**Hand-over after visit: four-rotor crop-spraying drone**

The customer is a specialist sprayer maker that sells through farm dealers. Its growers have small, wet or terraced fields where a tractor can't go, and knapsack spraying is slow and exposes the worker. They want a battery drone with four rotors that sprays from a few metres above the crop. Volume is 200 a year.

What it must do:
- Carry 10 litres (10 kg) of spray and fly for ten minutes on one battery, starting full.
- Empty the tank in five minutes or less through the green 110-degree flat-fan tips that dealers stock (0.6 litres a minute each at 3 bar).
- Growers apply 15 litres a hectare and want to read the tank in tenths of a hectare.

What it must fit:
- The dealers' existing battery: 44.4 V, 16 Ah, 196 x 104 x 98 mm, 3.9 kg, with a 180 A anti-spark plug. It is swapped in the field without tools.
- A van: at most 1.2 m square with the propellers off, and 600 mm high.
- Two people lift it: at most 17 kg with its battery and no liquid.

It works outdoors in rain and spray mist and is rinsed daily. It lands on tracks and short grass, often hard, so keep 35 mm free under everything but its landing gear. A dealer must be able to replace a bent arm with hand tools.

Works cost should stay under 2,800 euros without the battery. The customer is a small metalworking shop with no plastics plant of its own. It can spend about 25,000 euros on outside tooling, and two people do all the assembly.

## Design

**What has to be lifted**

1. **Mass and thrust.** My target mass is 13.6 kg with battery, but my sum of the pieces is nearer 15.7 kg without loose cables, so I size on 15.7 until one is weighed. With 10 kg of liquid, each rotor carries 25.7 x 9.81 / 4 = 63 N. I choose 120 N of full thrust, 1.9 times that, for gusts and steering.

2. **Landing.** I take 5 g on a full craft: 25.7 x 9.81 x 5 / 4 = 315 N a leg.

**Rotors that fit the van**

3. **Large propellers on fixed arms.** Motors on a 1,300 mm diagonal stand 919 mm apart. Propellers of 787 mm leave 132 mm between tips; 914 mm ones would leave 5. Smaller ones need more power for the same lift. The craft measures about 1.03 m square without propellers, so folding arms would add four hinges and their play for nothing.

4. **Direct drive.** A gearbox would allow a smaller motor, but adds wear and noise. Full thrust takes 4.5 N m, so hover takes 4.5 x 63 / 120 = 2.36 N m, or 2.4 once the loose cables are counted. An 8120 outrunner gives just 2.4 N m lasting, so wind or heat could burn it out and drop the craft on someone. I choose an 8125, whose core is 25 mm long instead of 20. It gives 2.4 x 25 / 20 = 3.0 N m lasting, 25% more than hover takes, and 5.6 N m peak, for 0.1 kg more a rotor. The lasting limit is then 80 N a rotor, or 32.6 kg at take-off, well above the 27 kg of a full craft at the brief's 17.

5. **Lift path.** The bell pushes up on the shaft's head. The shaft pulls a retainer against the lower 6001 bearing, which bears on a shoulder in the motor base. The upper bearing slides on a wave spring, so heat can't jam the pair.

**Arms that must not ring**

6. **Soft arms.** Full hover is 2,750 rpm, or 46 Hz; empty hover is 2,750 x √(15.7 / 25.7) = 2,150 rpm, or 36 Hz. The arms must swing outside that band. A 30 x 30 x 1 mm tube (I = 15,700 mm⁴) with 1.5 kg at 432 mm from the pillars gives √(3EI / mL³) / 2π = 26 Hz, and less with the root's give. A 40 x 40 x 2 tube reaches 56 Hz only with a rigid root, which thin plates don't offer. It also adds 0.9 kg, which leaves nothing of the 17 kg.

7. **Strength.** At the outer root bolt, 120 N x 460 mm = 55 N m. Across the sleeve holes the section modulus is 820 mm³, so the stress is 67 MPa against about 170 MPa yield in 6063-T6. That covers a single pull; fatigue at the holes' edges still has to be worked out. Sleeves in reamed holes take the bolts' clamping, so the thin wall isn't crushed.

8. **Two plates and tubes.** Two 2.5 mm plates of 6061-T6 hold the arms between them. Pillars and two cross tubes make them work as a pair. Moulded carbon would be lighter but dearer; sheet and tube suit the shop and the cost aim.

**Ten litres under the frame, battery in the middle**

9. **Tank below, battery above.** A tank on top would lift the liquid above the rotors' arms and block the battery. Here the liquid's centre lies 134 mm below the arms' centre line, and the pack drops through a 110 x 200 mm well onto a tray. At 2 mm, on corner posts alone, the tray would reach about 170 MPa in a 5 g landing if the pack didn't stiffen it, close to yield, and could sag onto the unfused leads that cross below. So it is 3 mm thick, which brings the stress to 170 x 4 / 9 = 76 MPa, and a nylon prop stands near the middle of each side, just ahead of those leads. Humps between the arms use the room before and behind the plates. A well sunk from the deck stands in the liquid as a baffle, with a 14 mm rain drain.

10. **One rotational moulding.** At 200 a year a blow mould is hard to pay for. A two-part rotational mould makes the HDPE tank with its bosses, and bought necks are spin-welded on. Four bolts hang it on rubber bushes. Marks every 1.5 litres, counted down from a long fill line at 10, show tenths of a hectare; the last 2.5 litres have none. For those, the pilot enters the litres filled, and the flight board takes off the flow meter's count and sends the rest to the remote, which shows it in tenths of a hectare.

11. **Legs and skids.** The 800 legs a year justify moulding in PA6-GF30, in two hands. Each has a saddle for the arm and a tenon for a bent, hollow aluminium skid, so a damaged skid is replaced alone.

**Getting the spray out**

12. **Four tips.** Four give 2.4 litres a minute and empty the tank in 4.2 minutes; three would take 5.6. They hang in pairs under the front right and rear left motors, and swaths are flown at right angles to the skids. The bought pump gives 3.5 litres a minute at 3 bar. Its shaft has 0.15 N m at 3,000 rpm, or 47 W, for 12 W of useful flow.

13. **Hoses.** A 10 mm hose feeds the pump, and 8 mm hoses run through flow meter and tee to the nozzles. A quarter-turn cock, worked by hand between two pegs, lets the pump come off with the tank full.

**Current, signals and rain**

14. **Power.** Two 8 AWG leads feed the power board on the right. Pairs of 12 AWG run inside the arms to a potted controller in each motor box, cooled through the box's wall. Motor outlets have no fuse, since one could stop a rotor in flight.

15. **Signals.** The flight board sits on the left on soft dampers with a steel plate. The compass stands on a mast, and the two battery leads run close together so that their fields largely cancel. Folded covers on foam gaskets, sealing grommets and membrane vents are meant to keep water out.

**Making**

- Plates, tray, panels, bracket and covers: laser-cut, some folded.
- Arms, cross tubes, motor boxes and masts: sawn tube, drilled in jigs; the boxes are also milled.
- Box roots and caps: milled. Motor bases, bells and shafts: turned.
- Legs, tank and skid profile: outside tools.
- Stators, magnet rings, bearings, propellers, pump, nozzles, fittings, antenna and radio: bought. The six circuit boards come from a board line.

**Assembly and service**

1. Fit the props and the tray to the bottom plate, stand the pillars on it, lower the top plate and bolt in the cross tubes.
2. Build each motor, box, leg and arm on the bench; slide the arm between the plates, bolt and plug it.
3. Hang the tank and fit the skids.
4. Fit boards, covers and masts, then pump, nozzles and hoses; test with water.
5. Strap in the battery, test the motors, and fit the propellers last.

To change an arm, the dealer takes out the battery, drops that side's skid, frees any hose or pump on that arm and its leg, loosens the pillar nuts and removes the plug and two root bolts. The box root is bonded into the arm and replaced with it; the motor box unscrews from the root and is used again.

**Check against the brief**

- 10 litres: lift to be tested, with the motors' lasting torque 25% above the estimated hover; fill line and marks to be tested by filling, and the meter's count by emptying.
- Ten minutes: to be tested. At a mean of 3.3 kW (about 3.6 kW with a full tank, less as it empties), 80% of 710 Wh lasts 10.3 minutes; a cautious 5.3 kW gives only 6.4, which empties the tank but misses the ten minutes. Mean power would then have to fall by over a third, to 3.4 kW. Larger propellers on longer arms would give only part of that within the van's 1.2 m; the rest would have to come from less mass and better efficiency.
- Tank empty in five minutes: met at the tips' rating, 4.2.
- Battery: met, with 3 mm a side across and 2 mm at each end; two straps and one plug.
- 1.2 m square and 600 mm high: met, 1.03 m and 534 mm.
- 17 kg: 16.1 kg estimated with 0.4 kg of loose cables, to be weighed.
- 35 mm clearance: met, 40 mm under the suction hose.
- Hard landings: not shown. Legs, saddles and skids have to be worked out at 315 N a leg, and with one leg touching first, then drop-tested.
- Rain and rinsing: to be tested. The pack stands in an open well in only a shrink sleeve and end plates. It needs a cover, which isn't in the model yet, unless the customer can confirm that it is sealed.
- Arm change with hand tools: met.
- Works cost and tooling: not costed. Quotes must be set against 2,800 and 25,000 euros before release, and the hours of two people against 200 craft a year. Sheet and tube, fixed arms, the rotational mould and bought fittings serve them.

Weak spots that stay open:
- The rotors pass through the arms' resonance at about 1,300 to 1,700 rpm and must not idle there, so the flight board's settings have to bar that band. The first craft needs a tap test and a tethered run-up.
- The plates' stress, estimated at 100 MPa, needs a load test and a fatigue sum at the holes; thicker plates would be the remedy.
- Only 2.4 mm of plastic surrounds each tank insert, so a first tank needs a pull and leak test, and thicker bosses if it fails.

design.py (build123d, millimetres) builds the pieces and their assembly, and ends with product, the parts list, where each made piece names the folder of its shop programs. Its other words: bodies: what moves as one, the first standing still; joins: how the copies of a body hold; joints: a tree, each at 0 in the pose drawn; holds_by: the pair that keeps a setting, or hand, or load; stops: copies that meet at the end of a range; cables: drawn only; order: each copy with the way it comes from, and how far; show: about six seconds of the product at work; carries: the load of its use; yearly: how many are made in a year; spec: the ratings, loads, sizes and flows of such a product; drives: what moves each axis; tools: tool points with their payload; balances: it walks, flies, swims or balances. Part 1 of 4:

FILE: design.py
"""Four-rotor crop sprayer, 10 litres. The skids run along y, +y is forward, z = 0 is the ground."""
import functools
import math

from build123d import *


# ---------------------------------------------------------------- layout
MOTOR_R = 650                          # half the motor diagonal
ARM_Z = 338                            # arm centre line above the ground
ARM_ANGLES = (45, -45, 225, 135)       # rotors 1 to 4: front right, rear right, rear left, front left
HANDS = (1, -1, 1, -1)                 # 1: turns anticlockwise and has its vents on the left
BLADE_ANGLES = (-19, -76, -21, 6)
BOLT_SIDES = (-1, -1, 1, 1)            # the heads of the cross bolts face aft
SPRAY_ARMS = (0, 2)
CLEAR = {3: 3.4, 4: 4.5, 5: 5.5}       # clearance holes
SUNK_HEAD = 6.72                       # ISO 10642 M3
CLINCH = {3: (4.2, 6.3, 1.5), 4: (5.4, 7.9, 2), 5: (6.4, 8.7, 2)}            # self-clinching nuts: hole, body, height
CLINCH_SHANK = 0.9
PITCH = {3: 0.5, 4: 0.7, 5: 0.8}
WASHER = {3: (7, 3.2, 0.5), 5: (10, 5.3, 1)}                     # ISO 7089

# ---------------------------------------------------------------- arms
# The wall tunes the arms to swing well below the rotors' slowest hover; a thicker or larger tube would ring in flight.
ARM, ARM_WALL, ARM_CORNER = 30, 1, 2
ARM_BORE = ARM - 2 * ARM_WALL
ARM_FROM = 112
ROOT_BOLTS = (130, 190)                # from the centre
PILLAR_R, PILLAR_SIDE, PILLAR_FLATS = 218, 20, 8
SLEEVE_D, SLEEVE_BORE, SLEEVE_HOLE = 7.92, 5.3, 8                # in reamed holes, so that no arm can rock
LINER_L, LINER_WALL, LINER_RIBS, LINER_RIM = 10, 1.5, 0.1, 0.8   # in the arm's inner mouth
CROSS_BOLTS, CROSS_HOLE = (32, 60), 5.2    # from the arm's outer end
ARM_PLUG, ARM_PLUG_AT = (16, 16, 14), (66, 40)                   # each half; between the plates, reached through the battery's well

# ---------------------------------------------------------------- centre frame
PLATE_T = 2.5
FLOOR_Z, ROOF_Z = ARM_Z - ARM / 2, ARM_Z + ARM / 2 + PLATE_T     # upper faces of the two plates
LOBE_HALF, EAR_D, EAR_BLEND = 16, 15, 3                          # a tongue along each arm, with a round ear for each pillar
PLATE_ENDS, WING_X, WING_Y, WEB_R = (133, 99), 180, 63, 148      # fore and aft
PLATE_CORNER = 6
BATTERY, BATTERY_Y, BATTERY_SEAM = (104, 196, 98), 17, 7         # 2 litres for 710 Wh
WELL = (110, 200)                      # opening for the battery
BEAM_W, BEAM_WALL, BEAM_Y = 15, 1.5, 108                         # cross tubes, from the middle of the well
BEAMS = {1: (190, (-82, 0, 82)), -1: (128, (-52, 0, 52))}        # fore and aft: length, bolts
HANGER, HANGER_HOLE = (118, 74), 12    # tank mounts
FLOOR_WINDOWS = ((0, BATTERY_Y, 84, 154), (118, 0, 84, 88), (-118, 0, 84, 88))      # x, y, length, width
DUCT_LINER, DUCT_LINER_X, DUCT_LINER_T = (276, 44), 38, 0.5      # under the leads, across the windows
TRAY, TRAY_T, TRAY_POSTS, POST_H = (104, 194), 3, (40, 87), 6
TRAY_PROP_AT, TRAY_PROP_D = (47, 27), 8                          # under each side, just ahead of the leads
TRAY_SLOT, TRAY_SLOTS, TRAY_SLOT_PITCH, PAD_T = (72, 10), 8, 20, 2
BATTERY_Z = FLOOR_Z + POST_H + TRAY_T + PAD_T
STRAP_Y, STRAP_W, STRAP_T = 63, 20, 1
BAY_X, BAY, BAY_T, BAY_BEND, BAY_GAP = 121, (114, 100, 45), 1, 1, 0.5
BAY_FLANGE, BAY_SCREWS = 62, (45, 56.5)
BAY_GASKET, BAY_FOAM = CLINCH[3][2], 2.4                         # a cover sits on its nuts, and squeezes the foam to their height
BAY_TOP = ROOF_Z + BAY_GASKET + BAY[2]
GASKET_WINDOW, GASKET_LAP = (106, 92), 2
SIGNAL_HOLE_X, SIGNAL_HOLE = 82, 22
HARNESS_HOLE_X, HARNESS_HOLE = 126, 42
LEAD_X, LEAD_Y = 158, 9                # battery leads through the right cover
ENTRY_HOLE, ENTRY, ENTRY_T, ENTRY_BLOCK, ENTRY_SCREW = (17, 31), (24, 54), 4, (18, 34, 12), 22.5      # the socket passes the hole
BREATHER_AT, BREATHER_HOLE, BREATHER_D, BREATHER_T = (0, -38), 4, 12, 0.3    # in each cover
SERVICE_AT, SERVICE_D, SERVICE_L, SERVICE_NUT = (-82, -32), 16, 12, 4        # USB socket in the left cover
# the leads that pass each sealed hole in the bays' floor, round a circle: diameter
SIGNAL_LEADS = {"motor 1": 2.5, "beacon": 2.5, "motor 4": 2.5, "aerial": 1.2, "meter": 3.5, "motor 3": 2.5, "link": 3.5, "motor 2": 2.5}
PUMP_LEADS, SEAL_PCD, ARM_LEAD_D = {"pump": 3.5, "link": 3.5}, 14, 4.5
SEAL_GRIP, SEAL_BEAD, SEAL_FLANGE = 0.8, 1.2, 2                  # how far waist, bead and flange of a sealing grommet stand over its hole
CLIP, CLIP_X, CLIP_Y, CLIP_BORE = (14, 10, POST_H), (158, 170), 54, 3.5     # for the leads of pump and flow meter

# ---------------------------------------------------------------- boards
BOARD_T, BOARD_CORNER, BOARD_HOLE = 1.6, 3, 3.2
POWER_X, POWER_BOARD, POWER_HOLES = 135, (76, 76), (33, 33)
FLIGHT_X, FLIGHT_BOARD, FLIGHT_HOLES = -133, (66, 76), (28.5, 33)
DAMPER_D, DAMPER_H, DAMPER_WALL, INERTIA_T = 12, 14, 1, 1.5      # board and steel plate swing below the arms and the rotors' speed
ESC_BOARD, ESC_HOLES, ESC_ROW = (82, 50), (37, 21), -5           # the circuit lies along y = ESC_ROW, with its stores beside it
ESC_PAD_T, POTTING_T, SMALL_PARTS_H, POTTING_RIM = CLINCH[3][2], 4, 2.8, 0.8
ESC_SUPPLY, ESC_PHASES, ESC_LAMP = (-35, 6), (35, 8.5), (-25.5, -14)         # solder pads, from the circuit's line
ESC_CONVERTER, ESC_CHOKE, CHOKE = (-12.6, -13.6), (-3.3, -11.6), 6.2
# six stores of 120 uF share 11 A of ripple in hover, and 22 A for moments
ESC_STORES, STORE = ((-15.8, 12.8), (-2, 12.8), (-26, 23.7), (-12.2, 23.7), (1.6, 23.7), (15.4, 23.7)), 10.5
ESC_PLUG, LAMP_PLUG = (12, 24, 12), (8, 8, 6)      # each half
OUTLET_X, OUTLET_Y = 8, (4, -4, -12, 12)           # solder holes of the four motor outlets, about the harness hole
INLET_HOLE, OUTLET_HOLE = 4.4, 3                   # for 8 and 12 AWG
POWER_PLUGS = {"pump": (-29, 17), "link": (-29, -17)}
FLIGHT_PLUGS = {"motor 1": (27, 6.5), "motor 2": (27, -6.5), "motor 3": (27, -19.5), "motor 4": (27, 19.5), "link": (12, -32), "meter": (-8, -32),
                "beacon": (12, 32), "radio": (-8, 32), "antenna": (-27, 0), "service": (-27, -19)}
PLUG_H, VOLTS = 6, 44.4
RECEIVER, RECEIVER_AT = (24, 26, 10), (-82, 31)

# ---------------------------------------------------------------- masts
MAST_D, MAST_WALL, MAST_SEAT = 10, 1.5, 10.1
MAST_PIN, MAST_PIN_HOLE = 7, 3.1       # a cross screw near each end keeps the compass pointing ahead
FOOT_D, FOOT_T, FOOT_NECK, FOOT_H, FOOT_SCREW = 28, 3, 14, 20, 10.5
DOUBLER_D, MAST_TAB = 60, 40
ANTENNA_AT, ANTENNA_Z, ANTENNA = (-129, 18), 514, (68, 68, 20)
ANTENNA_LEAD_AT, ANTENNA_LEAD_HOLE, ANTENNA_LEAD_D = (-150, -22), 12, 3      # its plug passes the hole
BEACON_X, BEACON_Z, BEACON = 195, 514, (42, 6, 24, 20)           # disc and lamp: across, high
HEAD_NECK, HEAD_LEAD = 14, 12          # a lead leaves its head this far from the mast, and is wound down it

# ---------------------------------------------------------------- motor boxes, x outward from the motor's axis
BOX, BOX_WALL, BOX_CORNER, BOX_CHAMFER = 60, 2, 0.5, 13
TUBE_FROM, TUBE_TO = -67, 47
ARM_TO = MOTOR_R + TUBE_FROM - BOX_CHAMFER
PLUG, PLUG_CORNER, PLUG_WALL, LUG, POCKET_R = 55.4, 2, 2, 10, 4.5        # it enters the tube as drawn
MOUTH, MOUTH_CORNER, ROOT_FIT = 56.6, 3.5, 56.5                          # the root's plug, in a milled mouth
ROOT_PLUG, CAP_PLUG, LUG_SCREW, ROOT_SCREW = 14, 8, 22.5, 10
CAP_POCKET, CAP_FLOOR, ROOT_FLOOR = 34, 2, 4
SPIGOT_PLAY, SPIGOT_L, SPIGOT_BORE, SPIGOT_HOLE, LEAD_IN = 0.5, 69, 23, 8.2, 0.6     # epoxy fills its play in the arm
SPIGOT = ARM_BORE - SPIGOT_PLAY
WINDOW_X, WINDOW = -8, (86, 49)
PANEL, PANEL_T, PANEL_SCREW = (113, 54), 1.5, 4
VENT_SLOT, VENT_SLOT_X, VENT_FIELD, VENT_BAR = (9, 38), 36, (46, 38), 5
ACCESS_HOLE, PHASE_HOLE = 8.5, 11
LAMP, LAMP_STUD = (24, 44, 5), 8
ARROW_X, ARROW_L, ARROW_BARB, ARROW_W, ARROW_DEPTH = -55, 26, 5, 2, 0.3  # the way that the rotor turns

# ---------------------------------------------------------------- motors, z up from the box
MOTOR_D, MOTOR_H = 88, 55
BEARING_BORE, BEARING_D, BEARING_W, BEARING_RING = 12, 28, 8, 17.1       # ISO 15 bearing 6001, sealed on both sides
BEARING_Z, BEARING_SEAT, FLOATING_SEAT = (1, 38), 27.98, 28.02          # N7 below, G6 above
WAVE_D, WAVE_BORE, WAVE_T, WAVE_ROOM, WAVE_H, WAVES = 27.6, 23, 0.45, 2, 2.3, 3  # the spring under the upper bearing, 2.6 high when free
PILOT_D, PILOT_H, PILOT_HOLE = 33.9, 1.8, 34
BASE_T, BASE_BOSS, BASE_BOSS_H, BASE_NECK, BASE_SEAT, BASE_BORE = 4, 52, 8, 40, 35.94, 24
BASE_PCD, BASE_VENTS, BASE_VENT_D, BASE_VENT_R = 45, 8, 15, 34.5
HUB_TOP = BEARING_Z[1] + BEARING_W
STATOR_D, STATOR_BORE, STATOR_Z, STATOR_H, SLOTS, COIL_END = 81, 36, 16, 25, 36, 4
AIR_GAP, MAGNETS, MAGNET_W, RING_BORE, RING_Z = 0.4, 42, 5, 85.6, 5.5
ABUTMENT, SHIM_T = 15, 1.5             # what bears on an inner ring stays clear of the seal
BELL_Z = HUB_TOP + SHIM_T
BELL_RIM, BELL_EDGE, BELL_HUB, BELL_SPIGOT, BELL_SPIGOT_H, BELL_RECESS = 3.5, 1.5, 44, 85.54, 3, 82
SPOKES, SPOKE_W, SPOKE_R, SPOKE_CORNER = 6, 7, (24, 39), 4.5
SHAFT_PRESS, SHAFT_HEAD, SHAFT_HEAD_H, HEAD_SEAT, SHAFT_PILOT, SHAFT_PILOT_H = 12.04, 18, 2, 18.5, 9.95, 8
SHAFT_END, SHAFT_THREAD = BEARING_Z[0] + 0.5, 12
SPACER_BORE, RETAINER_T = 12.1, 2.5
PROP_D, PROP_HUB, PROP_HUB_H, PROP_BORE, PROP_PCD, CLAMP_D = 787, 42, 10, 10, 28, 40
# radius, chord, thickness, blade angle, rise: 240 mm of pitch
BLADE = ((17, 20, 7, 0, 0), (46, 32, 7.5, 11, 1), (82, 58, 7.5, 21, 3), (135, 70, 6.5, 16, 4), (210, 66, 5, 10.5, 6),
         (295, 52, 3.6, 7.5, 8), (362, 34, 2.4, 6, 10), (PROP_D / 2 - 0.2, 12, 1.2, 5.5, 11))

# ---------------------------------------------------------------- legs and skids
LEG_XY = 195
LEG_R = LEG_XY * math.sqrt(2)
LEG_W, LEG_T, RIB, LEG_DRAFT, COLUMNS, ROWS, CROSS_RIB = 42, 15, 2.4, 1, 4, 4, 3
HEAD_HALF, HEAD_SKEW, SADDLE, SADDLE_CORNER, SADDLE_DRAFT, SADDLE_BOLTS = 19, 13, 30.2, 1.5, 0.5, (-11, 11)
SKID_TOP, SKID_BEND, SKID_GROOVE, SKID_BORE, SKID_DRAIN = 130, 60, 1.2, (39.2, 10.2), 4
SKID_BOLTS, SKID_PAD, SKID_PAD_T = (97, 117), (26, 40), 1.5
TENON, TENON_L, TENON_BOSS = (38.9, 9.9), 46, 10
RIB_ROOT, RIB_CORNER = 0.8, RIB / 2    # radii at a pocket's floor and between its ribs
GROOVE_PITCH = (LEG_W - RIB) / COLUMNS

# ---------------------------------------------------------------- tank
TANK_WALL = 3
# z, half width, half length, corner cut, corner radius
TANK_ROWS = ((114, 36, 36, 20, 28), (149, 140, 198, 78, 76), (282, 163, 220, 84, 84), (350, 138, 200, 64, 80))
TANK_CREASES = (22, 70, 42)
# each bolt hangs on a rubber bush above the frame, and holds a threaded insert in a blind pocket of a moulded boss
MOUNT_D, MOUNT_H, BUFFER_H, MOUNT_SQUEEZE, MOUNT_WASHER_T, TANK_SPACER_WALL = 20, 12, 4, 1, 1.5, 1.2
BOSS_D, BOSS_H, INSERT_D, INSERT_L, INSERT_POCKET, POCKET_EDGE = 26, 5, 8, 12, (6.8, 15), 1.5
DECK_Z = FLOOR_Z - PLATE_T - BUFFER_H - BOSS_H
HUMP_GAP, HUMP_DRAFT, CHANNEL_CORNER, DECK_FILLET, DECK_EDGE = 3, 3, 24, 10, 14
# a well sunk from the deck stands in the liquid as a baffle, and leaves the tank its volume; rain runs out through its drain
BAFFLE, BAFFLE_CORNER, BAFFLE_DRAFT, BAFFLE_Z, BAFFLE_FALL, BAFFLE_FILLET = (184, 202), 32, 1.5, 148, 3, 14
DRAIN_D, DRAIN_Y, BAFFLE_EDGE = 14, 66, 6
SEAL_T, NECK_HOLE, NECK_PILOT, NECK_SEAT_H, CAP_WALL = 2, 50, 49.5, 0.5, 2.5
SUMP_NECK, SUMP_PITCH, SUMP_Z, SUMP_CAP, SUMP_CAP_H, SUMP_FLOOR = 76, 3, 89, 84, 30, 6       # neck M76 x 3
MESH_SEAT, MESH_T, SUMP_WELL = 62, 1, 54                         # the mesh lies inside the seal, over a well
SUMP_CAP_Z = SUMP_Z - SEAL_T - SUMP_FLOOR
OUTLET_BOSS, OUTLET_BOSS_H, OUTLET_THREAD = 22, 6, 12            # M12 x 1.5
FILLER_NECK, FILLER_PITCH, FILLER_NECK_H = 60, 3, 11             # neck M60 x 3
FILLER_Y, FILLER_CAP, FILLER_CAP_H, VENT_D = -141, 68, 14.5, 4
TANK_BOTTOM, TANK_TOP = TANK_ROWS[0][0], TANK_ROWS[-1][0]
FILLER_SEAT_Z, SUMP_SEAT_Z = TANK_TOP + NECK_SEAT_H, TANK_BOTTOM - NECK_SEAT_H
FILLER_Z, SUMP_NECK_H = FILLER_SEAT_Z + FILLER_NECK_H, SUMP_SEAT_Z - SUMP_Z
FLUTES, FLUTE_D, FLUTE_DEPTH = 6, 8, 1.2
TICKS_Z, TICK, TICK_DEPTH = (170, 193, 214, 235, 254), (16, 3), 0.7      # every 1.5 litres, which spray a tenth of a hectare
FILL_Z, FILL_LINE = 272, (36, 3)       # the top line, at 10 litres
LOAD_AT = (0, -8, 204)                 # centre of 10 litres; it offsets battery and pump

# ---------------------------------------------------------------- spray system
DROP_FLANGE, DROP_FLANGE_T, DROP_SOCKET, DROP_SOCKET_H, DROP_PCD, DROP_STOP = 48, 5, 29, 15, 38, 2
DROP_D, DROP_WALL, DROP_SEAT, DROP_END, DROP_BOLT_Z = 25, 1.5, 25.1, 222, 250
DROP_TOP = ARM_Z - BOX / 2
INLET_Z, INLET_Y, VALVE_Z, VALVE_THREAD, BODY_END, BODY_THREAD = 198, 26, 160, 30, 132, 20
TWIN_Z, TWIN_ANGLE, BRANCH_D, NOZZLE_FROM, NOZZLE_D, NOZZLE_L = 103, 45, 20, 27, 38, 25
NOZZLE_SEAT, BAYONET_Z, BAYONET_D, BAYONET_R, BAYONET_PLAY = 10, 5, 4, 12.5, 0.1         # quarter-turn caps
SUCTION, DELIVERY, HOSE_WALL, HOSE_GRIP, HOSE_BEND = 10, 8, 1.25, 12, 400
ELBOW_Z, ELBOW_ANGLE, ELBOW_L, ELBOW_D, ELBOW_FOOT = 54, 45, 32, 19, 8
COCK_D, COCK_WING, COCK_STOP = 13, (20, 3.5, 5), 2.4             # a plug cock in the elbow
TIE_AT, TIE_SLOPE, TIE_W, TIE_T = (-190, 270), 17, 5, 1          # the rear hose on its leg: x, z
DECK_HOSE = 9                          # it crosses the deck this far beside the arms' bolts
PUMP_AT, PUMP_D, PUMP_H, PUMP_PCD = (191, 153), 60, 34, 40
PUMP_HEAD, PUMP_HEAD_END, PUMP_HEAD_H, PUMP_HEAD_EDGE = 46, 43, 42, 4
PUMP_INLET, PUMP_INLET_ANGLE, PUMP_INLET_H = 10, 30, 4           # under the head
PUMP_OUTLET, OUTLET_BEND = 12, (9, 20)                          # moulded on the head's side, below the motor; it runs outward and down
BRACKET_Z, BRACKET, BRACKET_T, BRACKET_BEND, BRACKET_LIP, BRACKET_BACK = 263, (66, 60), 2, 2, 16, 28
BRACKET_BOLT, BRACKET_BOLT_Z, CLAMP_BAR = 25.5, 19, (62, 14)
BRACKET_SPACER_D, BRACKET_SPACER_L = 8, LEG_T - 0.3                          # short, so that the bar squeezes the leg
PUMP_Z = BRACKET_Z
TEE_ARM, TEE_ANGLE, METER_D, METER_L, METER_TIE = 20, 10, 22, 48, 25
TEE_AT = (184, LEG_XY + LEG_T / 2 + TIE_T + METER_D / 2, 230)                # tee and meter are tied to the front of the pump's leg
PLUG_AT, PLUG_TILT, PLUG_SIZE = (76, 0, 474), 12, (36, 28, 14)               # each half of the battery plug
PLUG_POLE, PLUG_CUP, LEAD_D, LEAD_BEND = 6, 16, 6.5, 30          # 8 AWG
POLES = {"plus": -1, "minus": 1}       # the side in y

LOW = (Align.CENTER, Align.CENTER, Align.MIN)
HIGH = (Align.CENTER, Align.CENTER, Align.MAX)


def corners(x, y):
    return [(x, y), (-x, y), (-x, -y), (x, -y)]


def polar(r, angle):
    return r * math.cos(math.radians(angle)), r * math.sin(math.radians(angle))


def bolt_circle(d, count=4, start=45):
    return [polar(d / 2, start + 360 * k / count) for k in range(count)]


def on_arm(angle, along, side=0):
    """The place in plan of a point along an arm and to its left."""
    (x, y), (u, v) = polar(along, angle), polar(side, angle + 90)
    return x + u, y + v


def turned(profile):
    """A half section (radius, z), to be revolved about z."""
    with BuildSketch(Plane.XZ) as section:
        with BuildLine():
            Polyline(*profile, close=True)
        make_face()
    return section.sketch


def make_ring(outer, bore, high):
    with BuildPart() as ring:
        Cylinder(outer / 2, high, align=LOW)
        Hole(bore / 2)
    return ring.part


def make_flat(size, thick, corner, holes, hole_d):
    with BuildPart() as flat:
        with BuildSketch():
            RectangleRounded(*size, corner)
            with Locations(*holes):
                Circle(hole_d / 2, mode=Mode.SUBTRACT)
        extrude(amount=thick)
    return flat.part


# ================================================================ centre frame
PILLARS = [on_arm(a, PILLAR_R, side * PILLAR_SIDE) for a in ARM_ANGLES for side in (1, -1)]
FRAME_BOLTS = [on_arm(a, r) for a in ARM_ANGLES for r in ROOT_BOLTS] + [(x, BATTERY_Y + end * BEAM_Y) for end, (_, bolts) in BEAMS.items() for x in bolts]
TRAY_SCREWS = [(x, BATTERY_Y + y) for x, y in corners(*TRAY_POSTS)]
FOOT_SCREWS = [(0, FOOT_SCREW), (0, -FOOT_SCREW)]
BEACON_SCREWS = [(BEACON_X + x, y) for x, y in FOOT_SCREWS]
ENTRY_SCREWS = [(0, ENTRY_SCREW), (0, -ENTRY_SCREW)]
COVER_SCREWS = [(side * BAY_X + x, y) for side in (1, -1) for x, y in corners(*BAY_SCREWS)]
POWER_POSTS = [(POWER_X + x, y) for x, y in corners(*POWER_HOLES)]
FLIGHT_POSTS = [(FLIGHT_X + x, y) for x, y in corners(*FLIGHT_HOLES)]


def plate_outline(mast_tab):
    """A tongue for each arm and a wing for each bay, with the holes that both plates share."""
    lobe = [(WING_X, WING_Y), (WEB_R * math.sqrt(2) - WING_Y, WING_Y), on_arm(45, WEB_R, -LOBE_HALF), on_arm(45, PILLAR_R, -LOBE_HALF), on_arm(45, PILLAR_R, LOBE_HALF)]
    fore, aft = ([*lobe, (end - LOBE_HALF * math.sqrt(2), end)] for end in PLATE_ENDS)
    fore, aft = (quarter + [(-x, y) for x, y in reversed(quarter)] for quarter in (fore, aft))
    reach = FOOT_D / 2 + 2
    tab = [(WING_X, -MAST_TAB), (BEACON_X + reach, -reach), (BEACON_X + reach, reach), (WING_X, MAST_TAB)] if mast_tab else []
    with BuildSketch() as outline:
        Polygon(*fore, *[(-x, -y) for x, y in aft], *tab, align=None)
        fillet(outline.vertices(), PLATE_CORNER)
        with PolarLocations(PILLAR_R, len(ARM_ANGLES), ARM_ANGLES[0]):
            SlotCenterToCenter(2 * PILLAR_SIDE, EAR_D, rotation=90)
        fillet([outline.vertices().sort_by_distance(on_arm(a, PILLAR_R - EAR_D / 2, side * LOBE_HALF))[0] for a in ARM_ANGLES for side in (1, -1)], EAR_BLEND)
        for d, places in ((CLEAR[5], PILLARS), (HANGER_HOLE, corners(*HANGER))):
            with Locations(*places):
                Circle(d / 2, mode=Mode.SUBTRACT)
    return outline.sketch


BOTTOM_PLATE_NUTS = {CLINCH[3][0]: TRAY_SCREWS, CLINCH[5][0]: FRAME_BOLTS}
TOP_PLATE_NUTS = {CLINCH[3][0]: POWER_POSTS + FLIGHT_POSTS + BEACON_SCREWS + COVER_SCREWS}


def make_bottom_plate():
    with BuildPart() as plate:
        extrude(plate_outline(False), PLATE_T)
        with BuildSketch():
            for x, y, length, width in FLOOR_WINDOWS:
                with Locations((x, y)):
                    RectangleRounded(length, width, 2 * PLATE_CORNER)
        extrude(amount=PLATE_T, mode=Mode.SUBTRACT)
        for d, places in BOTTOM_PLATE_NUTS.items():
            with Locations(*places):
                Hole(d / 2)
    return plate.part


def make_top_plate():
    with BuildPart() as plate:
        extrude(plate_outline(True), PLATE_T)
        with BuildSketch():
            with Locations((0, BATTERY_Y)):
                RectangleRounded(*WELL, PLATE_CORNER)
        extrude(amount=PLATE_T, mode=Mode.SUBTRACT)
        for d, places in ((SIGNAL_HOLE, [(SIGNAL_HOLE_X, 0), (-SIGNAL_HOLE_X, 0)]), (HARNESS_HOLE, [(HARNESS_HOLE_X, 0)]), (CLEAR[5], FRAME_BOLTS), *TOP_PLATE_NUTS.items()):
            with Locations(*places):
                Hole(d / 2)
    return plate.part


def make_duct_liner():
    """It keeps the leads off the plate and the edges of its windows."""
    with BuildPart() as liner:
        with BuildSketch():
            RectangleRounded(*DUCT_LINER, PLATE_CORNER)
        extrude(amount=DUCT_LINER_T)
    return liner.part


def make_sleeve():
    return make_ring(SLEEVE_D, SLEEVE_BORE, ARM)


def make_arm():
    with BuildPart() as arm:
        with BuildSketch(Plane.YZ):
            RectangleRounded(ARM, ARM, ARM_CORNER)
            RectangleRounded(ARM_BORE, ARM_BORE, ARM_CORNER - ARM_WALL, mode=Mode.SUBTRACT)
        extrude(amount=ARM_TO - ARM_FROM)
        with Locations(*[(r - ARM_FROM, 0) for r in ROOT_BOLTS]):
            Hole(SLEEVE_HOLE / 2)
        with Locations(Plane.XZ):
            with Locations(*[(r - ARM_FROM, 0) for r in ARM_LEG_HOLES + ARM_BOX_HOLES]):
                Hole(SLEEVE_HOLE / 2)
    return arm.part


ARM_LEG_HOLES, ARM_BOX_HOLES = [LEG_R + r for r in SADDLE_BOLTS], [ARM_TO - r for r in CROSS_BOLTS]


def make_beam(length, bolts):
    """It carries the shear between the two plates, from one arm's root to the next."""
    with BuildPart() as tube:
        with BuildSketch(Plane.YZ):
            RectangleRounded(BEAM_W, ARM, ARM_CORNER)
            RectangleRounded(BEAM_W - 2 * BEAM_WALL, ARM - 2 * BEAM_WALL, ARM_CORNER - BEAM_WALL, mode=Mode.SUBTRACT)
        extrude(amount=length / 2, both=True)
        with Locations(*[(x, 0) for x in bolts]):
            Hole(SLEEVE_HOLE / 2)
    return tube.part


def make_front_tube():
    return make_beam(*BEAMS[1])


def make_cross_tube():
    return make_beam(*BEAMS[-1])


def make_battery_tray():
    with BuildPart() as tray:
        with BuildSketch():
            RectangleRounded(*TRAY, PLATE_CORNER)
            with GridLocations(0, TRAY_SLOT_PITCH, 1, TRAY_SLOTS):
                SlotOverall(*TRAY_SLOT, mode=Mode.SUBTRACT)
        extrude(amount=TRAY_T)
        with Locations(*[(x, y, TRAY_T) for x, y in corners(*TRAY_POSTS)]):
            CounterSinkHole(CLEAR[3] / 2, SUNK_HEAD / 2, counter_sink_angle=90)
    return tray.part


def make_battery_pad():
    with BuildPart() as pad:
        with BuildSketch():
            RectangleRounded(*TRAY, PLATE_CORNER)
        extrude(amount=PAD_T)
    return pad.part


def make_bay_cover(openings):
    """A folded lid with two screw flanges."""
    # the sealant that closes its four corners is not drawn
    length, width, high = BAY
    outer = BAY_BEND + BAY_T
    with BuildPart() as cover:
        with BuildSketch(Plane.YZ) as hat:
            Polygon((0, high), (0, high - BAY_T), (width / 2 - BAY_T, high - BAY_T), (width / 2 - BAY_T, 0), (BAY_FLANGE, 0),
                    (BAY_FLANGE, BAY_T), (width / 2, BAY_T), (width / 2, high), align=None)
            for spot, r in (((width / 2, high), outer), ((width / 2 - BAY_T, high - BAY_T), BAY_BEND), ((width / 2 - BAY_T, 0), outer), ((width / 2, BAY_T), BAY_BEND)):
                fillet(hat.vertices().sort_by_distance(spot)[0], r)
            mirror(about=Plane.YZ)
        extrude(amount=length / 2, both=True)
        with Locations((length / 2, 0, high), (-length / 2, 0, high)):
            Box(2 * outer, width, 2 * outer, mode=Mode.SUBTRACT)
        with BuildSketch(Plane.XZ):
            with Locations((length / 2 - outer, high - outer)):
                Circle(outer)
                Circle(BAY_BEND, mode=Mode.SUBTRACT)
                Rectangle(outer, outer, align=Align.MIN, mode=Mode.INTERSECT)
            mirror(about=Plane.YZ)
        extrude(amount=width / 2 - outer, both=True)
        with GridLocations(length - BAY_T, 0, 2, 1):
            Box(BAY_T, width - 2 * (BAY_T + BAY_GAP), high - outer, align=LOW)
        with Locations(*corners(*BAY_SCREWS)):
            Hole(CLEAR[3] / 2)
        extrude(openings, high, mode=Mode.SUBTRACT)
    return cover.part


def power_openings():
    with BuildSketch() as openings:
        with Locations((LEAD_X - BAY_X, 0)):
            RectangleRounded(*ENTRY_HOLE, BOARD_CORNER)
            with Locations(*ENTRY_SCREWS):
                Circle(CLINCH[3][0] / 2)
        with Locations(BREATHER_AT):
            Circle(BREATHER_HOLE / 2)
    return openings.sketch


def flight_openings():
    mast = [(ANTENNA_AT[0] + x, ANTENNA_AT[1] + y) for x, y in FOOT_SCREWS]
    with BuildSketch() as openings:
        for d, places in ((CLEAR[3], mast), (ANTENNA_LEAD_HOLE, [ANTENNA_LEAD_AT]), (SERVICE_D + 0.3, [SERVICE_AT])):
            with Locations(*[(BAY_X + x, y) for x, y in places]):
                Circle(d / 2)
        with Locations(BREATHER_AT):
            Circle(BREATHER_HOLE / 2)
    return openings.sketch


def make_power_cover():
    return make_bay_cover(power_openings())


def make_flight_cover():
    return make_bay_cover(flight_openings())


def make_bay_gasket():
    with BuildPart() as gasket:
        add(make_flat((BAY[0] + 2 * GASKET_LAP, 2 * BAY_FLANGE), BAY_FOAM, GASKET_LAP, corners(*BAY_SCREWS), CLINCH[3][1] + 0.2))
        with BuildSketch():
            RectangleRounded(*GASKET_WINDOW, GASKET_LAP)
        extrude(amount=BAY_FOAM, mode=Mode.SUBTRACT)
    return gasket.part


def make_power_board():
    with BuildPart() as board:
        add(make_flat(POWER_BOARD, BOARD_T, BOARD_CORNER, corners(*POWER_HOLES), BOARD_HOLE))
        with Locations(*[(LEAD_X - POWER_X, side * LEAD_Y) for side in POLES.values()]):
            Hole(INLET_HOLE / 2)
        with Locations(*[(HARNESS_HOLE_X - POWER_X + side * OUTLET_X, y) for side in POLES.values() for y in OUTLET_Y]):
            Hole(OUTLET_HOLE / 2)
    return board.part


def make_flight_board():
    return make_flat(FLIGHT_BOARD, BOARD_T, BOARD_CORNER, corners(*FLIGHT_HOLES), BOARD_HOLE)


def make_inertia_plate():
    """Its mass tunes the dampers under the gyro below the rotors' speed."""
    return make_flat(FLIGHT_BOARD, INERTIA_T, BOARD_CORNER, corners(*FLIGHT_HOLES), CLEAR[3])


def make_speed_controller_board():
    return make_flat(ESC_BOARD, BOARD_T, BOARD_CORNER, corners(*ESC_HOLES), BOARD_HOLE)


def make_thermal_pad():
    """It cools and seals the controller's whole underside."""
    return make_flat(ESC_BOARD, ESC_PAD_T, BOARD_CORNER, corners(*ESC_HOLES), CLINCH[3][1])


ESC_SOCKETS = {"Controller": ((ESC_SUPPLY[0], ESC_ROW), ESC_PLUG), "Phase": ((ESC_PHASES[0], ESC_ROW), ESC_PLUG), "Lamp": ((ESC_LAMP[0], ESC_ROW + ESC_LAMP[1]), LAMP_PLUG)}


def make_controller_potting():
    """It covers every joint, and holds the stores and sockets that stand out of it."""
    with BuildPart() as potting:
        with BuildSketch():
            RectangleRounded(*ESC_BOARD, BOARD_CORNER)
            with Locations(*corners(*ESC_HOLES)):
                Circle(WASHER[3][0] / 2, mode=Mode.SUBTRACT)
            for side, places in ((STORE, ESC_STORES), (CHOKE, [ESC_CHOKE])):
                with Locations(*[(x, ESC_ROW + y) for x, y in places]):
                    Rectangle(side, side, mode=Mode.SUBTRACT)
            for at, (_, wide, high) in ESC_SOCKETS.values():
                with Locations(at):
                    RectangleRounded(high, wide, high / 3, mode=Mode.SUBTRACT)
        extrude(amount=POTTING_T)
        with BuildSketch():
            RectangleRounded(*(side - 2 * POTTING_RIM for side in ESC_BOARD), BOARD_CORNER - POTTING_RIM)
            with Locations(*corners(*ESC_HOLES)):
                Circle(WASHER[3][0] / 2 + POTTING_RIM, mode=Mode.SUBTRACT)
        extrude(amount=SMALL_PARTS_H, mode=Mode.SUBTRACT)
    return potting.part


def make_mast_foot():
    with BuildPart() as foot:
        revolve(turned([(0, 0), (FOOT_D / 2, 0), (FOOT_D / 2, FOOT_T), (FOOT_NECK / 2, FOOT_T), (FOOT_NECK / 2, FOOT_H), (MAST_SEAT / 2, FOOT_H), (MAST_SEAT / 2, FOOT_T), (0, FOOT_T)]), Axis.Z)
        with Locations(*FOOT_SCREWS):
            Hole(CLEAR[3] / 2)
        with Locations(Plane.YZ.shift_origin((0, 0, FOOT_T + MAST_PIN))):
            Hole(MAST_PIN_HOLE / 2)
    return foot.part


def make_mast_doubler():
    """It spreads the antenna's lever over the thin lid."""
    with BuildPart() as doubler:
        Cylinder(DOUBLER_D / 2, PLATE_T, align=LOW)
        with Locations(*FOOT_SCREWS):
            Hole(CLINCH[3][0] / 2)
    return doubler.part


ANTENNA_MAST_L = ANTENNA_Z - BAY_TOP - FOOT_T
BEACON_MAST_L = BEACON_Z - ROOF_Z - FOOT_T


def make_mast(length):
    with BuildPart() as mast:
        add(make_ring(MAST_D, MAST_D - 2 * MAST_WALL, length))
        with Locations(Plane.YZ):
            with Locations((0, MAST_PIN), (0, length - MAST_PIN)):
                Hole(MAST_PIN_HOLE / 2)
    return mast.part


def make_antenna_mast():
    return make_mast(ANTENNA_MAST_L)


def make_beacon_mast():
    return make_mast(BEACON_MAST_L)


# ================================================================ motor boxes
PANEL_X = (TUBE_FROM + TUBE_TO) / 2
PANEL_SCREWS = corners((TUBE_TO - TUBE_FROM) / 2 - PANEL_SCREW, LUG_SCREW)
ROOT_SCREWS = [(TUBE_FROM + ROOT_SCREW, side * LUG_SCREW) for side in (1, -1)]
DROP_SCREWS = bolt_circle(DROP_PCD, start=0)
MOUTH_DEPTH = ROOT_PLUG + 0.5


def phase_hole(hand):
    return polar(BASE_VENT_R, hand * 180 / BASE_VENTS)


def arrow_strokes(hand):
    """Each stroke from the tip, which points the way that the blade above it moves."""
    tip = Vector(ARROW_X, -hand * ARROW_L / 2)
    return [(tip, tip + Vector(x, hand * y)) for x, y in ((0, ARROW_L), (ARROW_BARB, ARROW_BARB), (-ARROW_BARB, ARROW_BARB))]


def make_box_tube(hand):
    """The vents lie on the side that the hand names; the left-hand boxes carry the drop tubes."""
    with BuildPart() as tube:
        with BuildSketch(Plane.YZ.offset(TUBE_FROM)):
            RectangleRounded(BOX, BOX, BOX_CORNER)
            Rectangle(BOX - 2 * BOX_WALL, BOX - 2 * BOX_WALL, mode=Mode.SUBTRACT)
        extrude(amount=TUBE_TO - TUBE_FROM)
        with BuildSketch(Plane.YZ.offset(TUBE_FROM)):
            RectangleRounded(MOUTH, MOUTH, MOUTH_CORNER)
        extrude(amount=MOUTH_DEPTH, mode=Mode.SUBTRACT)
        with BuildSketch(Plane.XY.offset(BOX / 2)):
            for tip, tail in arrow_strokes(hand):
                SlotCenterPoint((tip + tail) / 2, tail, ARROW_W)
        extrude(amount=-ARROW_DEPTH, mode=Mode.SUBTRACT)
        top = [(PILOT_HOLE, [(0, 0)]), (CLEAR[4], bolt_circle(BASE_PCD) + ROOT_SCREWS), (PHASE_HOLE, [phase_hole(hand)])]
        floor = [(ACCESS_HOLE, bolt_circle(BASE_PCD)), (CLEAR[4], ROOT_SCREWS)] + [(CLINCH[4][0], DROP_SCREWS)] * (hand > 0)
        for holes, way in ((top, 1), (floor, -1)):
            with BuildSketch():
                for d, places in holes:
                    with Locations(*places):
                        Circle(d / 2)
            extrude(amount=way * BOX, mode=Mode.SUBTRACT)
        with BuildSketch(Plane.XZ):
            with Locations((WINDOW_X, 0)):
                RectangleRounded(*WINDOW, BOARD_CORNER + 1)
            with Locations(*[(PANEL_X + x, z) for x, z in PANEL_SCREWS]):
                Circle(CLEAR[3] / 2)
        extrude(amount=-hand * BOX, mode=Mode.SUBTRACT)
        with BuildSketch(Plane.XZ):
            with Locations(*[(WINDOW_X + x, z) for x, z in corners(*ESC_HOLES)]):
                Circle(CLINCH[3][0] / 2)
        extrude(amount=hand * BOX, mode=Mode.SUBTRACT)
    return tube.part


def make_box_tube_left():
    return make_box_tube(1)


def make_box_tube_right():
    return make_box_tube(-1)


def plug_pocket():
    """A cross that leaves a lug for the screws in each corner of a plug."""
    span, gap = PLUG - 2 * PLUG_WALL, PLUG - 2 * LUG
    with BuildSketch() as cross:
        Rectangle(span, gap)
        Rectangle(gap, span)
        fillet([v for v in cross.vertices() if max(abs(v.X), abs(v.Y)) > gap / 2 + 1], POCKET_R)
        fillet([v for v in cross.vertices() if abs(abs(v.X) - abs(v.Y)) < 0.01], PLUG_CORNER)
    return cross.sketch


def make_box_end(size, plug, floor):
    """A chamfered end above z = 0 and its plug below; y is the box's height."""
    with BuildPart() as end:
        Box(BOX, BOX, BOX_CHAMFER, align=LOW)
        chamfer(end.edges().group_by(Axis.Z)[-1].filter_by(Axis.Y), BOX_CHAMFER - 0.5)
        with BuildSketch():
            RectangleRounded(size, size, MOUTH_CORNER)
        extrude(amount=-plug)
        chamfer(end.edges().group_by(Axis.Z)[0], LEAD_IN)
        extrude(Plane.XY.offset(PLUG_WALL) * plug_pocket(), -plug - PLUG_WALL, mode=Mode.SUBTRACT)
        with BuildSketch():
            RectangleRounded(CAP_POCKET, PLUG - 2 * PLUG_WALL, POCKET_R)
        extrude(amount=BOX_CHAMFER - floor, mode=Mode.SUBTRACT)
        with BuildSketch(Plane.YZ):
            with Locations((LUG_SCREW, -PANEL_SCREW), (-LUG_SCREW, -PANEL_SCREW)):
                Circle(3 / 2)          # M3
        extrude(amount=BOX, both=True, mode=Mode.SUBTRACT)
    return end.part


def make_box_cap():
    with BuildPart() as cap:
        add(make_box_end(PLUG, CAP_PLUG, CAP_FLOOR))
        Hole((LAMP_STUD + 0.2) / 2)
    return cap.part


def make_box_root():
    with BuildPart() as root:
        add(make_box_end(ROOT_FIT, ROOT_PLUG, ROOT_FLOOR))
        with BuildSketch(Plane.XY.offset(BOX_CHAMFER)):
            RectangleRounded(SPIGOT, SPIGOT, PLUG_CORNER)
        extrude(amount=SPIGOT_L)
        chamfer(root.edges().group_by(Axis.Z)[-1], LEAD_IN)
        Hole(SPIGOT_BORE / 2)
        with Locations(Plane.YZ):
            with Locations(*[(0, BOX_CHAMFER + z) for z in CROSS_BOLTS]):
                Hole(SPIGOT_HOLE / 2)
        with Locations(Plane.XZ):
            with Locations((LUG_SCREW, -ROOT_SCREW), (-LUG_SCREW, -ROOT_SCREW)):
                Hole(4 / 2)            # M4
    return root.part


def make_vent_panel():
    with BuildPart() as panel:
        add(make_flat(PANEL, PANEL_T, PLUG_CORNER, PANEL_SCREWS, CLEAR[3]))
        with BuildSketch() as vents:
            Rectangle(*VENT_FIELD)
            for turn in (1, -1):
                Rectangle(2 * VENT_FIELD[0], VENT_BAR, rotation=turn * math.degrees(math.atan2(*VENT_FIELD[::-1])), mode=Mode.SUBTRACT)
            Rectangle(VENT_BAR, VENT_FIELD[1], mode=Mode.SUBTRACT)
            with GridLocations(2 * VENT_SLOT_X, 0, 2, 1):
                Rectangle(*VENT_SLOT)
            fillet(vents.vertices(), 1)
        extrude(amount=PANEL_T, mode=Mode.SUBTRACT)
    return panel.part


# ================================================================ motors
BASE_VENT_PLACES = bolt_circle(2 * BASE_VENT_R, BASE_VENTS, 180 / BASE_VENTS)
BASE_OUTSIDE = [(PILOT_D / 2, -PILOT_H), (PILOT_D / 2, 0), (MOTOR_D / 2, 0), (MOTOR_D / 2, BASE_T), (BASE_BOSS / 2, BASE_T), (BASE_BOSS / 2, BASE_BOSS_H),
                (BASE_NECK / 2 - 1, BASE_BOSS_H), (BASE_NECK / 2 - 1, STATOR_Z), (BASE_SEAT / 2, STATOR_Z), (BASE_SEAT / 2, HUB_TOP - LEAD_IN), (BASE_SEAT / 2 - LEAD_IN, HUB_TOP)]


SPRING_Z = BEARING_Z[1] - WAVE_ROOM


def make_motor_base():
    """The lower bearing is pressed in and takes the lift; the upper one slides, on a spring."""
    seat, slide, low = BEARING_SEAT / 2, FLOATING_SEAT / 2, BEARING_Z[0] + BEARING_W
    with BuildPart() as base:
        revolve(turned([*BASE_OUTSIDE, (slide + LEAD_IN, HUB_TOP), (slide, HUB_TOP - LEAD_IN), (slide, SPRING_Z), (BASE_BORE / 2, SPRING_Z),
                        (BASE_BORE / 2, low), (seat, low), (seat, LEAD_IN - PILOT_H), (seat + LEAD_IN, -PILOT_H)]), Axis.Z)
        with Locations(*BASE_VENT_PLACES):
            Hole(BASE_VENT_D / 2)
        with Locations(*bolt_circle(BASE_PCD)):
            Hole(4 / 2)                # M4
    return base.part


def bell_window():
    """The opening between two spokes, about the x axis."""
    with BuildSketch() as window:
        Circle(SPOKE_R[1])
        Circle(SPOKE_R[0], mode=Mode.SUBTRACT)
        apex = SPOKE_W / 2 / math.sin(math.pi / SPOKES)
        x, y = polar(MOTOR_D, 180 / SPOKES)
        Polygon((apex, 0), (apex + x, -y), (apex + x, y), align=None, mode=Mode.INTERSECT)
        fillet(window.vertices(), SPOKE_CORNER)
    return window.sketch


BELL_H = MOTOR_H - BELL_Z


def make_motor_bell():
    # with its shaft and magnet ring it is balanced to grade G2.5, by putty inside the rim
    rim, bore = MOTOR_D / 2, BEARING_BORE / 2
    with BuildPart() as bell:
        revolve(turned([(bore, 0), (BELL_RECESS / 2, 0), (BELL_RECESS / 2, -BELL_SPIGOT_H), (BELL_SPIGOT / 2 - LEAD_IN, -BELL_SPIGOT_H), (BELL_SPIGOT / 2, LEAD_IN - BELL_SPIGOT_H),
                        (BELL_SPIGOT / 2, 0), (rim, 0), (rim, BELL_RIM - BELL_EDGE), (rim - BELL_EDGE, BELL_RIM), (BELL_HUB / 2, BELL_H), (HEAD_SEAT / 2, BELL_H),
                        (HEAD_SEAT / 2, BELL_H - SHAFT_HEAD_H), (bore + LEAD_IN, BELL_H - SHAFT_HEAD_H), (bore, BELL_H - SHAFT_HEAD_H - LEAD_IN)]), Axis.Z)
        with BuildSketch():
            with PolarLocations(0, SPOKES):
                add(bell_window())
        extrude(amount=BELL_H, mode=Mode.SUBTRACT)
        with Locations(*bolt_circle(PROP_PCD)):
            Hole(4 / 2)                # M4
    return bell.part


SHAFT_TOP = MOTOR_H + SHAFT_PILOT_H
SHAFT_OUTSIDE = [(BEARING_BORE / 2 - LEAD_IN, SHAFT_END), (BEARING_BORE / 2, SHAFT_END + LEAD_IN), (BEARING_BORE / 2, BELL_Z), (SHAFT_PRESS / 2, BELL_Z + LEAD_IN),
                 (SHAFT_PRESS / 2, MOTOR_H - SHAFT_HEAD_H), (SHAFT_HEAD / 2, MOTOR_H - SHAFT_HEAD_H), (SHAFT_HEAD / 2, MOTOR_H - 0.2), (SHAFT_PILOT / 2, MOTOR_H - 0.2),
                 (SHAFT_PILOT / 2, SHAFT_TOP - LEAD_IN), (SHAFT_PILOT / 2 - LEAD_IN, SHAFT_TOP)]
SHAFT_DRILL, SHAFT_DRILL_DEPTH = 4.2, 16


def make_motor_shaft():
    """Its head bears the lift; the M5 thread below takes the retainer's screw."""
    thread, floor = SHAFT_END + SHAFT_THREAD, SHAFT_END + SHAFT_DRILL_DEPTH
    with BuildPart() as shaft:
        revolve(turned([*SHAFT_OUTSIDE, (0, SHAFT_TOP), (0, floor + 0.3 * SHAFT_DRILL), (SHAFT_DRILL / 2, floor), (SHAFT_DRILL / 2, thread), (5 / 2, thread), (5 / 2, SHAFT_END)]), Axis.Z)
    return shaft.part


SPACER_L = BEARING_Z[1] - BEARING_Z[0] - BEARING_W


def make_bearing_spacer():
    return make_ring(ABUTMENT, SPACER_BORE, SPACER_L)


def make_bell_shim():
    return make_ring(ABUTMENT, SPACER_BORE, SHIM_T)


def make_shaft_retainer():
    return make_ring(ABUTMENT, SLEEVE_BORE, RETAINER_T)

def make_wave_spring():
    """Bought: its middle lies on z = 0."""
    steps = 6 * WAVES
    with BuildPart() as spring:
        for k in range(steps + 1):
            with BuildSketch(Plane.XZ.rotated((0, 0, 360 * k / steps))):
                with Locations(((WAVE_D + WAVE_BORE) / 4, (WAVE_H - WAVE_T) / 2 * math.cos(math.tau * WAVES * k / steps))):
                    Rectangle((WAVE_D - WAVE_BORE) / 2, WAVE_T)
        loft()
    return spring.part


def make_propeller_clamp():
    with BuildPart() as clamp:
        Cylinder(CLAMP_D / 2, PLATE_T, align=LOW)
        Hole(PROP_BORE / 2)
        with Locations(*bolt_circle(PROP_PCD)):
            Hole(CLEAR[4] / 2)
    return clamp.part


def make_stator():
    """Bought: a laminated core with a coil on each tooth."""
    root, shoe = 28, STATOR_D / 2 - 1.5
    with BuildPart() as stator:
        with BuildSketch():
            Circle(STATOR_D / 2)
            Circle(shoe, mode=Mode.SUBTRACT)
            with PolarLocations(shoe, SLOTS, 180 / SLOTS):
                Rectangle(4, 1.6, mode=Mode.SUBTRACT)
            Circle(root)
            Circle(STATOR_BORE / 2, mode=Mode.SUBTRACT)
            with PolarLocations(root - 5, 6):
                Circle(3, mode=Mode.SUBTRACT)
        extrude(amount=STATOR_H)
        with PolarLocations((root + shoe) / 2, SLOTS):
            with Locations((0, 0, STATOR_H / 2)):
                Box(shoe - root + 0.6, 4.4, STATOR_H + 2 * COIL_END)
    return stator.part


def make_magnet_ring():
    """Bought: a steel ring with its magnets."""
    face = STATOR_D / 2 + AIR_GAP
    with BuildPart() as ring:
        add(make_ring(MOTOR_D, RING_BORE, BELL_Z - RING_Z))
        with PolarLocations(face, MAGNETS):
            with Locations((0, 0, STATOR_Z - RING_Z)):
                Box(RING_BORE / 2 - face + 0.2, MAGNET_W, STATOR_H, align=(Align.MIN, Align.CENTER, Align.MIN))
    return ring.part


def blade_section(r, chord, thick, angle, rise):
    """A cambered section across the blade at radius r; it leads toward +y."""
    camber = 0.04 * chord * min(angle / 6, 1)
    def spot(s, side):
        half = 5 * thick * (0.2969 * math.sqrt(s) - 0.126 * s - 0.3516 * s ** 2 + 0.2843 * s ** 3 - 0.1015 * s ** 4) + 0.2 * s
        return Vector(r, (0.4 - s) * chord, 4 * camber * s * (1 - s) - camber + side * half).rotate(Axis.X, angle) + Vector(0, 0, PROP_HUB_H / 2 + rise)
    stations = (0.02, 0.1, 0.25, 0.5, 0.75, 1)
    points = [spot(s, 1) for s in reversed(stations)] + [spot(0, 0)] + [spot(s, -1) for s in stations]
    return Face(Wire([Edge.make_spline(points, parameters=[math.copysign(math.sqrt(abs(s)), s) for s in (*(-s for s in reversed(stations)), 0, *stations)]),
                      Edge.make_line(points[-1], points[0])]))


@functools.cache
def make_propeller_ccw():
    """Bought: two carbon blades on one hub."""
    with BuildPart() as propeller:
        blade = loft([blade_section(*row) for row in BLADE])
        add(blade, rotation=(0, 0, 180))
        Cylinder(PROP_HUB / 2, PROP_HUB_H, align=LOW)
        Hole(PROP_BORE / 2)
        with Locations(*bolt_circle(PROP_PCD)):
            Hole(CLEAR[4] / 2)
    return propeller.part


def make_propeller_cw():
    return mirror(make_propeller_ccw(), Plane.XZ)


# ================================================================ legs and skids
LEG_TOP, LEG_END = -HEAD_HALF + 1, SKID_TOP - ARM_Z


def leg_saddle(high=ARM + HEAD_HALF):
    """The way for the arm, along the diagonal and open upward."""
    with BuildPart() as saddle:
        with BuildSketch(Plane((0, 0, -ARM / 2), (-1, 1, 0), (1, 1, 0))) as section:
            Trapezoid(SADDLE + 2 * high * math.tan(math.radians(SADDLE_DRAFT)), high, 90 - SADDLE_DRAFT, rotation=180, align=(Align.CENTER, Align.MAX))
            fillet(section.vertices().group_by(Axis.Y)[0], SADDLE_CORNER)
        extrude(amount=LEG_W, both=True)
    return saddle.part


def leg_pockets(outlines, thick):
    """Drafted pockets from one face of a section down to its web, round at the ribs' roots."""
    with BuildPart() as pockets:
        extrude(Plane.XZ.offset(thick / 2) * outlines, -(thick - RIB) / 2, taper=LEG_DRAFT)
        fillet(pockets.edges().group_by(Axis.Y)[-1], RIB_ROOT)
    return pockets.part


@functools.cache
def leg_moulding():
    """A ribbed upright between a saddle for the arm and a tenon for the skid; it parts at y = 0."""
    pocket = GROOVE_PITCH - RIB
    row = (CROSS_RIB / 2 - HEAD_HALF - 0.2 - LEG_END) / ROWS
    bolts = [(0, z - ARM_Z) for z in SKID_BOLTS]
    with BuildSketch() as grid:
        with Locations((0, LEG_END + ROWS * row / 2)):
            with GridLocations(GROOVE_PITCH, row, COLUMNS, ROWS):
                RectangleRounded(pocket, row - CROSS_RIB, RIB_CORNER)
    with BuildSketch() as tenon:
        with Locations((0, LEG_END - TENON_L / 2)):
            with GridLocations((TENON[0] - RIB) / COLUMNS, 0, COLUMNS, 1):
                Rectangle((TENON[0] - RIB) / COLUMNS - RIB, TENON_L - RIB)
        with Locations(*bolts):
            Circle(TENON_BOSS / 2, mode=Mode.SUBTRACT)
        fillet(tenon.vertices(), RIB_CORNER)
    with BuildPart() as half:
        with BuildSketch(Plane.XZ):
            with Locations((0, LEG_END)):
                Rectangle(LEG_W, LEG_TOP - LEG_END, align=(Align.CENTER, Align.MIN))
        extrude(amount=LEG_T / 2, taper=LEG_DRAFT)
        with BuildSketch(Plane.XZ):
            with Locations((0, LEG_END + 1)):
                Rectangle(TENON[0], TENON_L + 1, align=(Align.CENTER, Align.MAX))
        extrude(amount=TENON[1] / 2, taper=LEG_DRAFT)
        add([leg_pockets(grid.sketch, LEG_T), leg_pockets(tenon.sketch, TENON[1])], mode=Mode.SUBTRACT)
        with BuildSketch(Plane.XZ):
            with Locations(*bolts):
                Circle(SLEEVE_BORE / 2)
        extrude(amount=LEG_T / 2, taper=-LEG_DRAFT, mode=Mode.SUBTRACT)
    with BuildPart() as leg:
        with BuildSketch():
            Polygon(*[on_arm(45, *p) for p in ((HEAD_HALF, -HEAD_HALF), (HEAD_HALF + HEAD_SKEW, HEAD_HALF), (-HEAD_HALF, HEAD_HALF), (-HEAD_HALF - HEAD_SKEW, -HEAD_HALF))], align=None)
        extrude(amount=HEAD_HALF, both=True)
        with BuildSketch(Plane.YZ):
            fall = HEAD_HALF - 2 * LEG_W * math.tan(math.radians(LEG_DRAFT))
            Polygon((0, HEAD_HALF), (-2 * LEG_W, fall), (-2 * LEG_W, -fall), (0, -HEAD_HALF), (2 * LEG_W, -fall), (2 * LEG_W, fall), align=None)
        extrude(amount=LEG_W, both=True, mode=Mode.INTERSECT)
        add(half.part)
        add(mirror(half.part, Plane.XZ, mode=Mode.PRIVATE))
        add(leg_saddle(), mode=Mode.SUBTRACT)
    return leg.part


@functools.cache
def make_leg_left():
    with BuildPart() as leg:
        add(leg_moulding())
        with Locations(*[Plane((*on_arm(45, r), 0), z_dir=(-1, 1, 0)) for r in SADDLE_BOLTS]):
            Hole(CROSS_HOLE / 2)
    return leg.part


def make_leg_right():
    return mirror(make_leg_left(), Plane.YZ)


def skid_section():
    """A hollow profile whose grooves carry on the legs' ribs."""
    with BuildSketch() as section:
        Rectangle(LEG_W, LEG_T)
        with GridLocations(GROOVE_PITCH, LEG_T, COLUMNS, 2):
            Rectangle(GROOVE_PITCH - RIB, 2 * SKID_GROOVE, mode=Mode.SUBTRACT)
        Rectangle(*SKID_BORE, mode=Mode.SUBTRACT)
    return section.sketch


def make_skid():
    with BuildPart() as skid:
        with BuildLine(Plane.YZ) as bow:
            FilletPolyline((-LEG_XY, SKID_TOP), (-LEG_XY, LEG_T / 2), (LEG_XY, LEG_T / 2), (LEG_XY, SKID_TOP), radius=SKID_BEND)
        sweep(Pos(0, -LEG_XY, SKID_TOP) * skid_section(), bow.line)
        with Locations(Plane.XZ):
            with Locations(*[(0, z) for z in SKID_BOLTS]):
                Hole(CLEAR[5] / 2)
        with Locations((GROOVE_PITCH / 2, 0, 0)):
            Cylinder(SKID_DRAIN / 2, LEG_T, mode=Mode.SUBTRACT)
    return skid.part


def make_skid_pad():
    half = (SKID_BOLTS[1] - SKID_BOLTS[0]) / 2
    return make_flat(SKID_PAD, SKID_PAD_T, PLUG_CORNER, [(0, half), (0, -half)], CLEAR[5])


# ================================================================ tank
INSERTS = [Pos(x, y, DECK_Z + BOSS_H) for x, y in corners(*HANGER)]
FILLER_SEAT, SUMP_SEAT = Pos(0, FILLER_Y, FILLER_SEAT_Z), Location((0, 0, SUMP_SEAT_Z), (180, 0, 0))


def octagon(z, half_width, half_length, cut, radius):
    with BuildSketch(Plane.XY.offset(z)) as outline:
        Rectangle(2 * half_width, 2 * half_length)
        chamfer(outline.vertices(), cut)
        fillet(outline.vertices(), radius)
    return outline.sketch


def tank_rows(wall):
    """The rows of the tank's skin, moved in by the wall."""
    slopes = [math.atan2((b[1] + b[2] - a[1] - a[2]) / 2, b[0] - a[0]) for a, b in zip(TANK_ROWS, TANK_ROWS[1:])]
    for (z, width, length, cut, radius), below, above in zip(TANK_ROWS, [math.pi / 2, *slopes], [*slopes, -math.pi / 2]):
        mitre = wall / math.cos((below - above) / 2)
        inward, up = mitre * math.cos((below + above) / 2), mitre * math.sin((below + above) / 2)
        yield z + up, width - inward, length - inward, cut - inward * (2 - math.sqrt(2)), radius - inward


def level_edges(part, z):
    return [e for e in part.edges() if all(abs(e.position_at(t).Z - z) < 0.01 for t in (0, 0.5, 1))]


def drafted(wall, draft):
    """How far a drafted face moves across, at the deck, when both move by the wall."""
    return wall * math.tan(math.radians(45 - draft / 2))


def tank_saddle(wall):
    """Room for the frame and the arms, between two humps."""
    inset, far = drafted(wall, HUMP_DRAFT), LEG_R
    with BuildPart() as saddle:
        with BuildSketch(Plane.XY.offset(DECK_Z - wall)) as plan:
            (fore, aft), skew = (end + HUMP_GAP + inset for end in PLATE_ENDS), (LOBE_HALF + HUMP_GAP + inset) * math.sqrt(2)
            side = [(aft - skew, -aft), (far, -far - skew), (far, far + skew), (fore - skew, fore)]
            Polygon(*side, *[(-u, v) for u, v in reversed(side)], align=None)
            fillet([v for v in plan.vertices() if abs(v.X) < far - 1], CHANNEL_CORNER - inset)
        extrude(amount=FILLER_Z - DECK_Z, taper=-HUMP_DRAFT)
        fillet([e for e in saddle.edges().group_by(Axis.Z)[0] if abs(e.center().X) < far - 1], DECK_FILLET + wall)
    return saddle.part


def tank_baffle(wall):
    """The room in the baffle well, whose floor falls toward its drain."""
    inset, floor, reach = drafted(wall, BAFFLE_DRAFT), BAFFLE_Z - wall, max(BAFFLE)
    bore, drop = DRAIN_D / 2 + wall, BAFFLE_Z - TANK_BOTTOM
    with BuildPart() as well:
        with BuildSketch(Plane.XY.offset(DECK_Z - wall)):
            with Locations((0, BATTERY_Y)):
                RectangleRounded(*(side + 2 * inset for side in BAFFLE), BAFFLE_CORNER + inset)
        extrude(amount=SUMP_Z - DECK_Z, taper=BAFFLE_DRAFT)
        funnel = turned([(0, floor - drop), (bore - drop * math.tan(math.radians(BAFFLE_DRAFT)), floor - drop), (bore, floor),
                         (reach, floor + (reach - bore) * math.tan(math.radians(BAFFLE_FALL))), (reach, TANK_TOP), (0, TANK_TOP)])
        revolve(Pos(0, DRAIN_Y) * funnel, Axis((0, DRAIN_Y, 0), (0, 0, 1)), mode=Mode.INTERSECT)
        cone = well.faces().sort_by_distance((0, 0, floor))[0]
        fillet(cone.outer_wire().edges().filter_by(lambda e: e.geom_type not in (GeomType.LINE, GeomType.CIRCLE)), BAFFLE_FILLET + wall)
        fillet(level_edges(well, floor), BAFFLE_EDGE - wall)
    return well.part
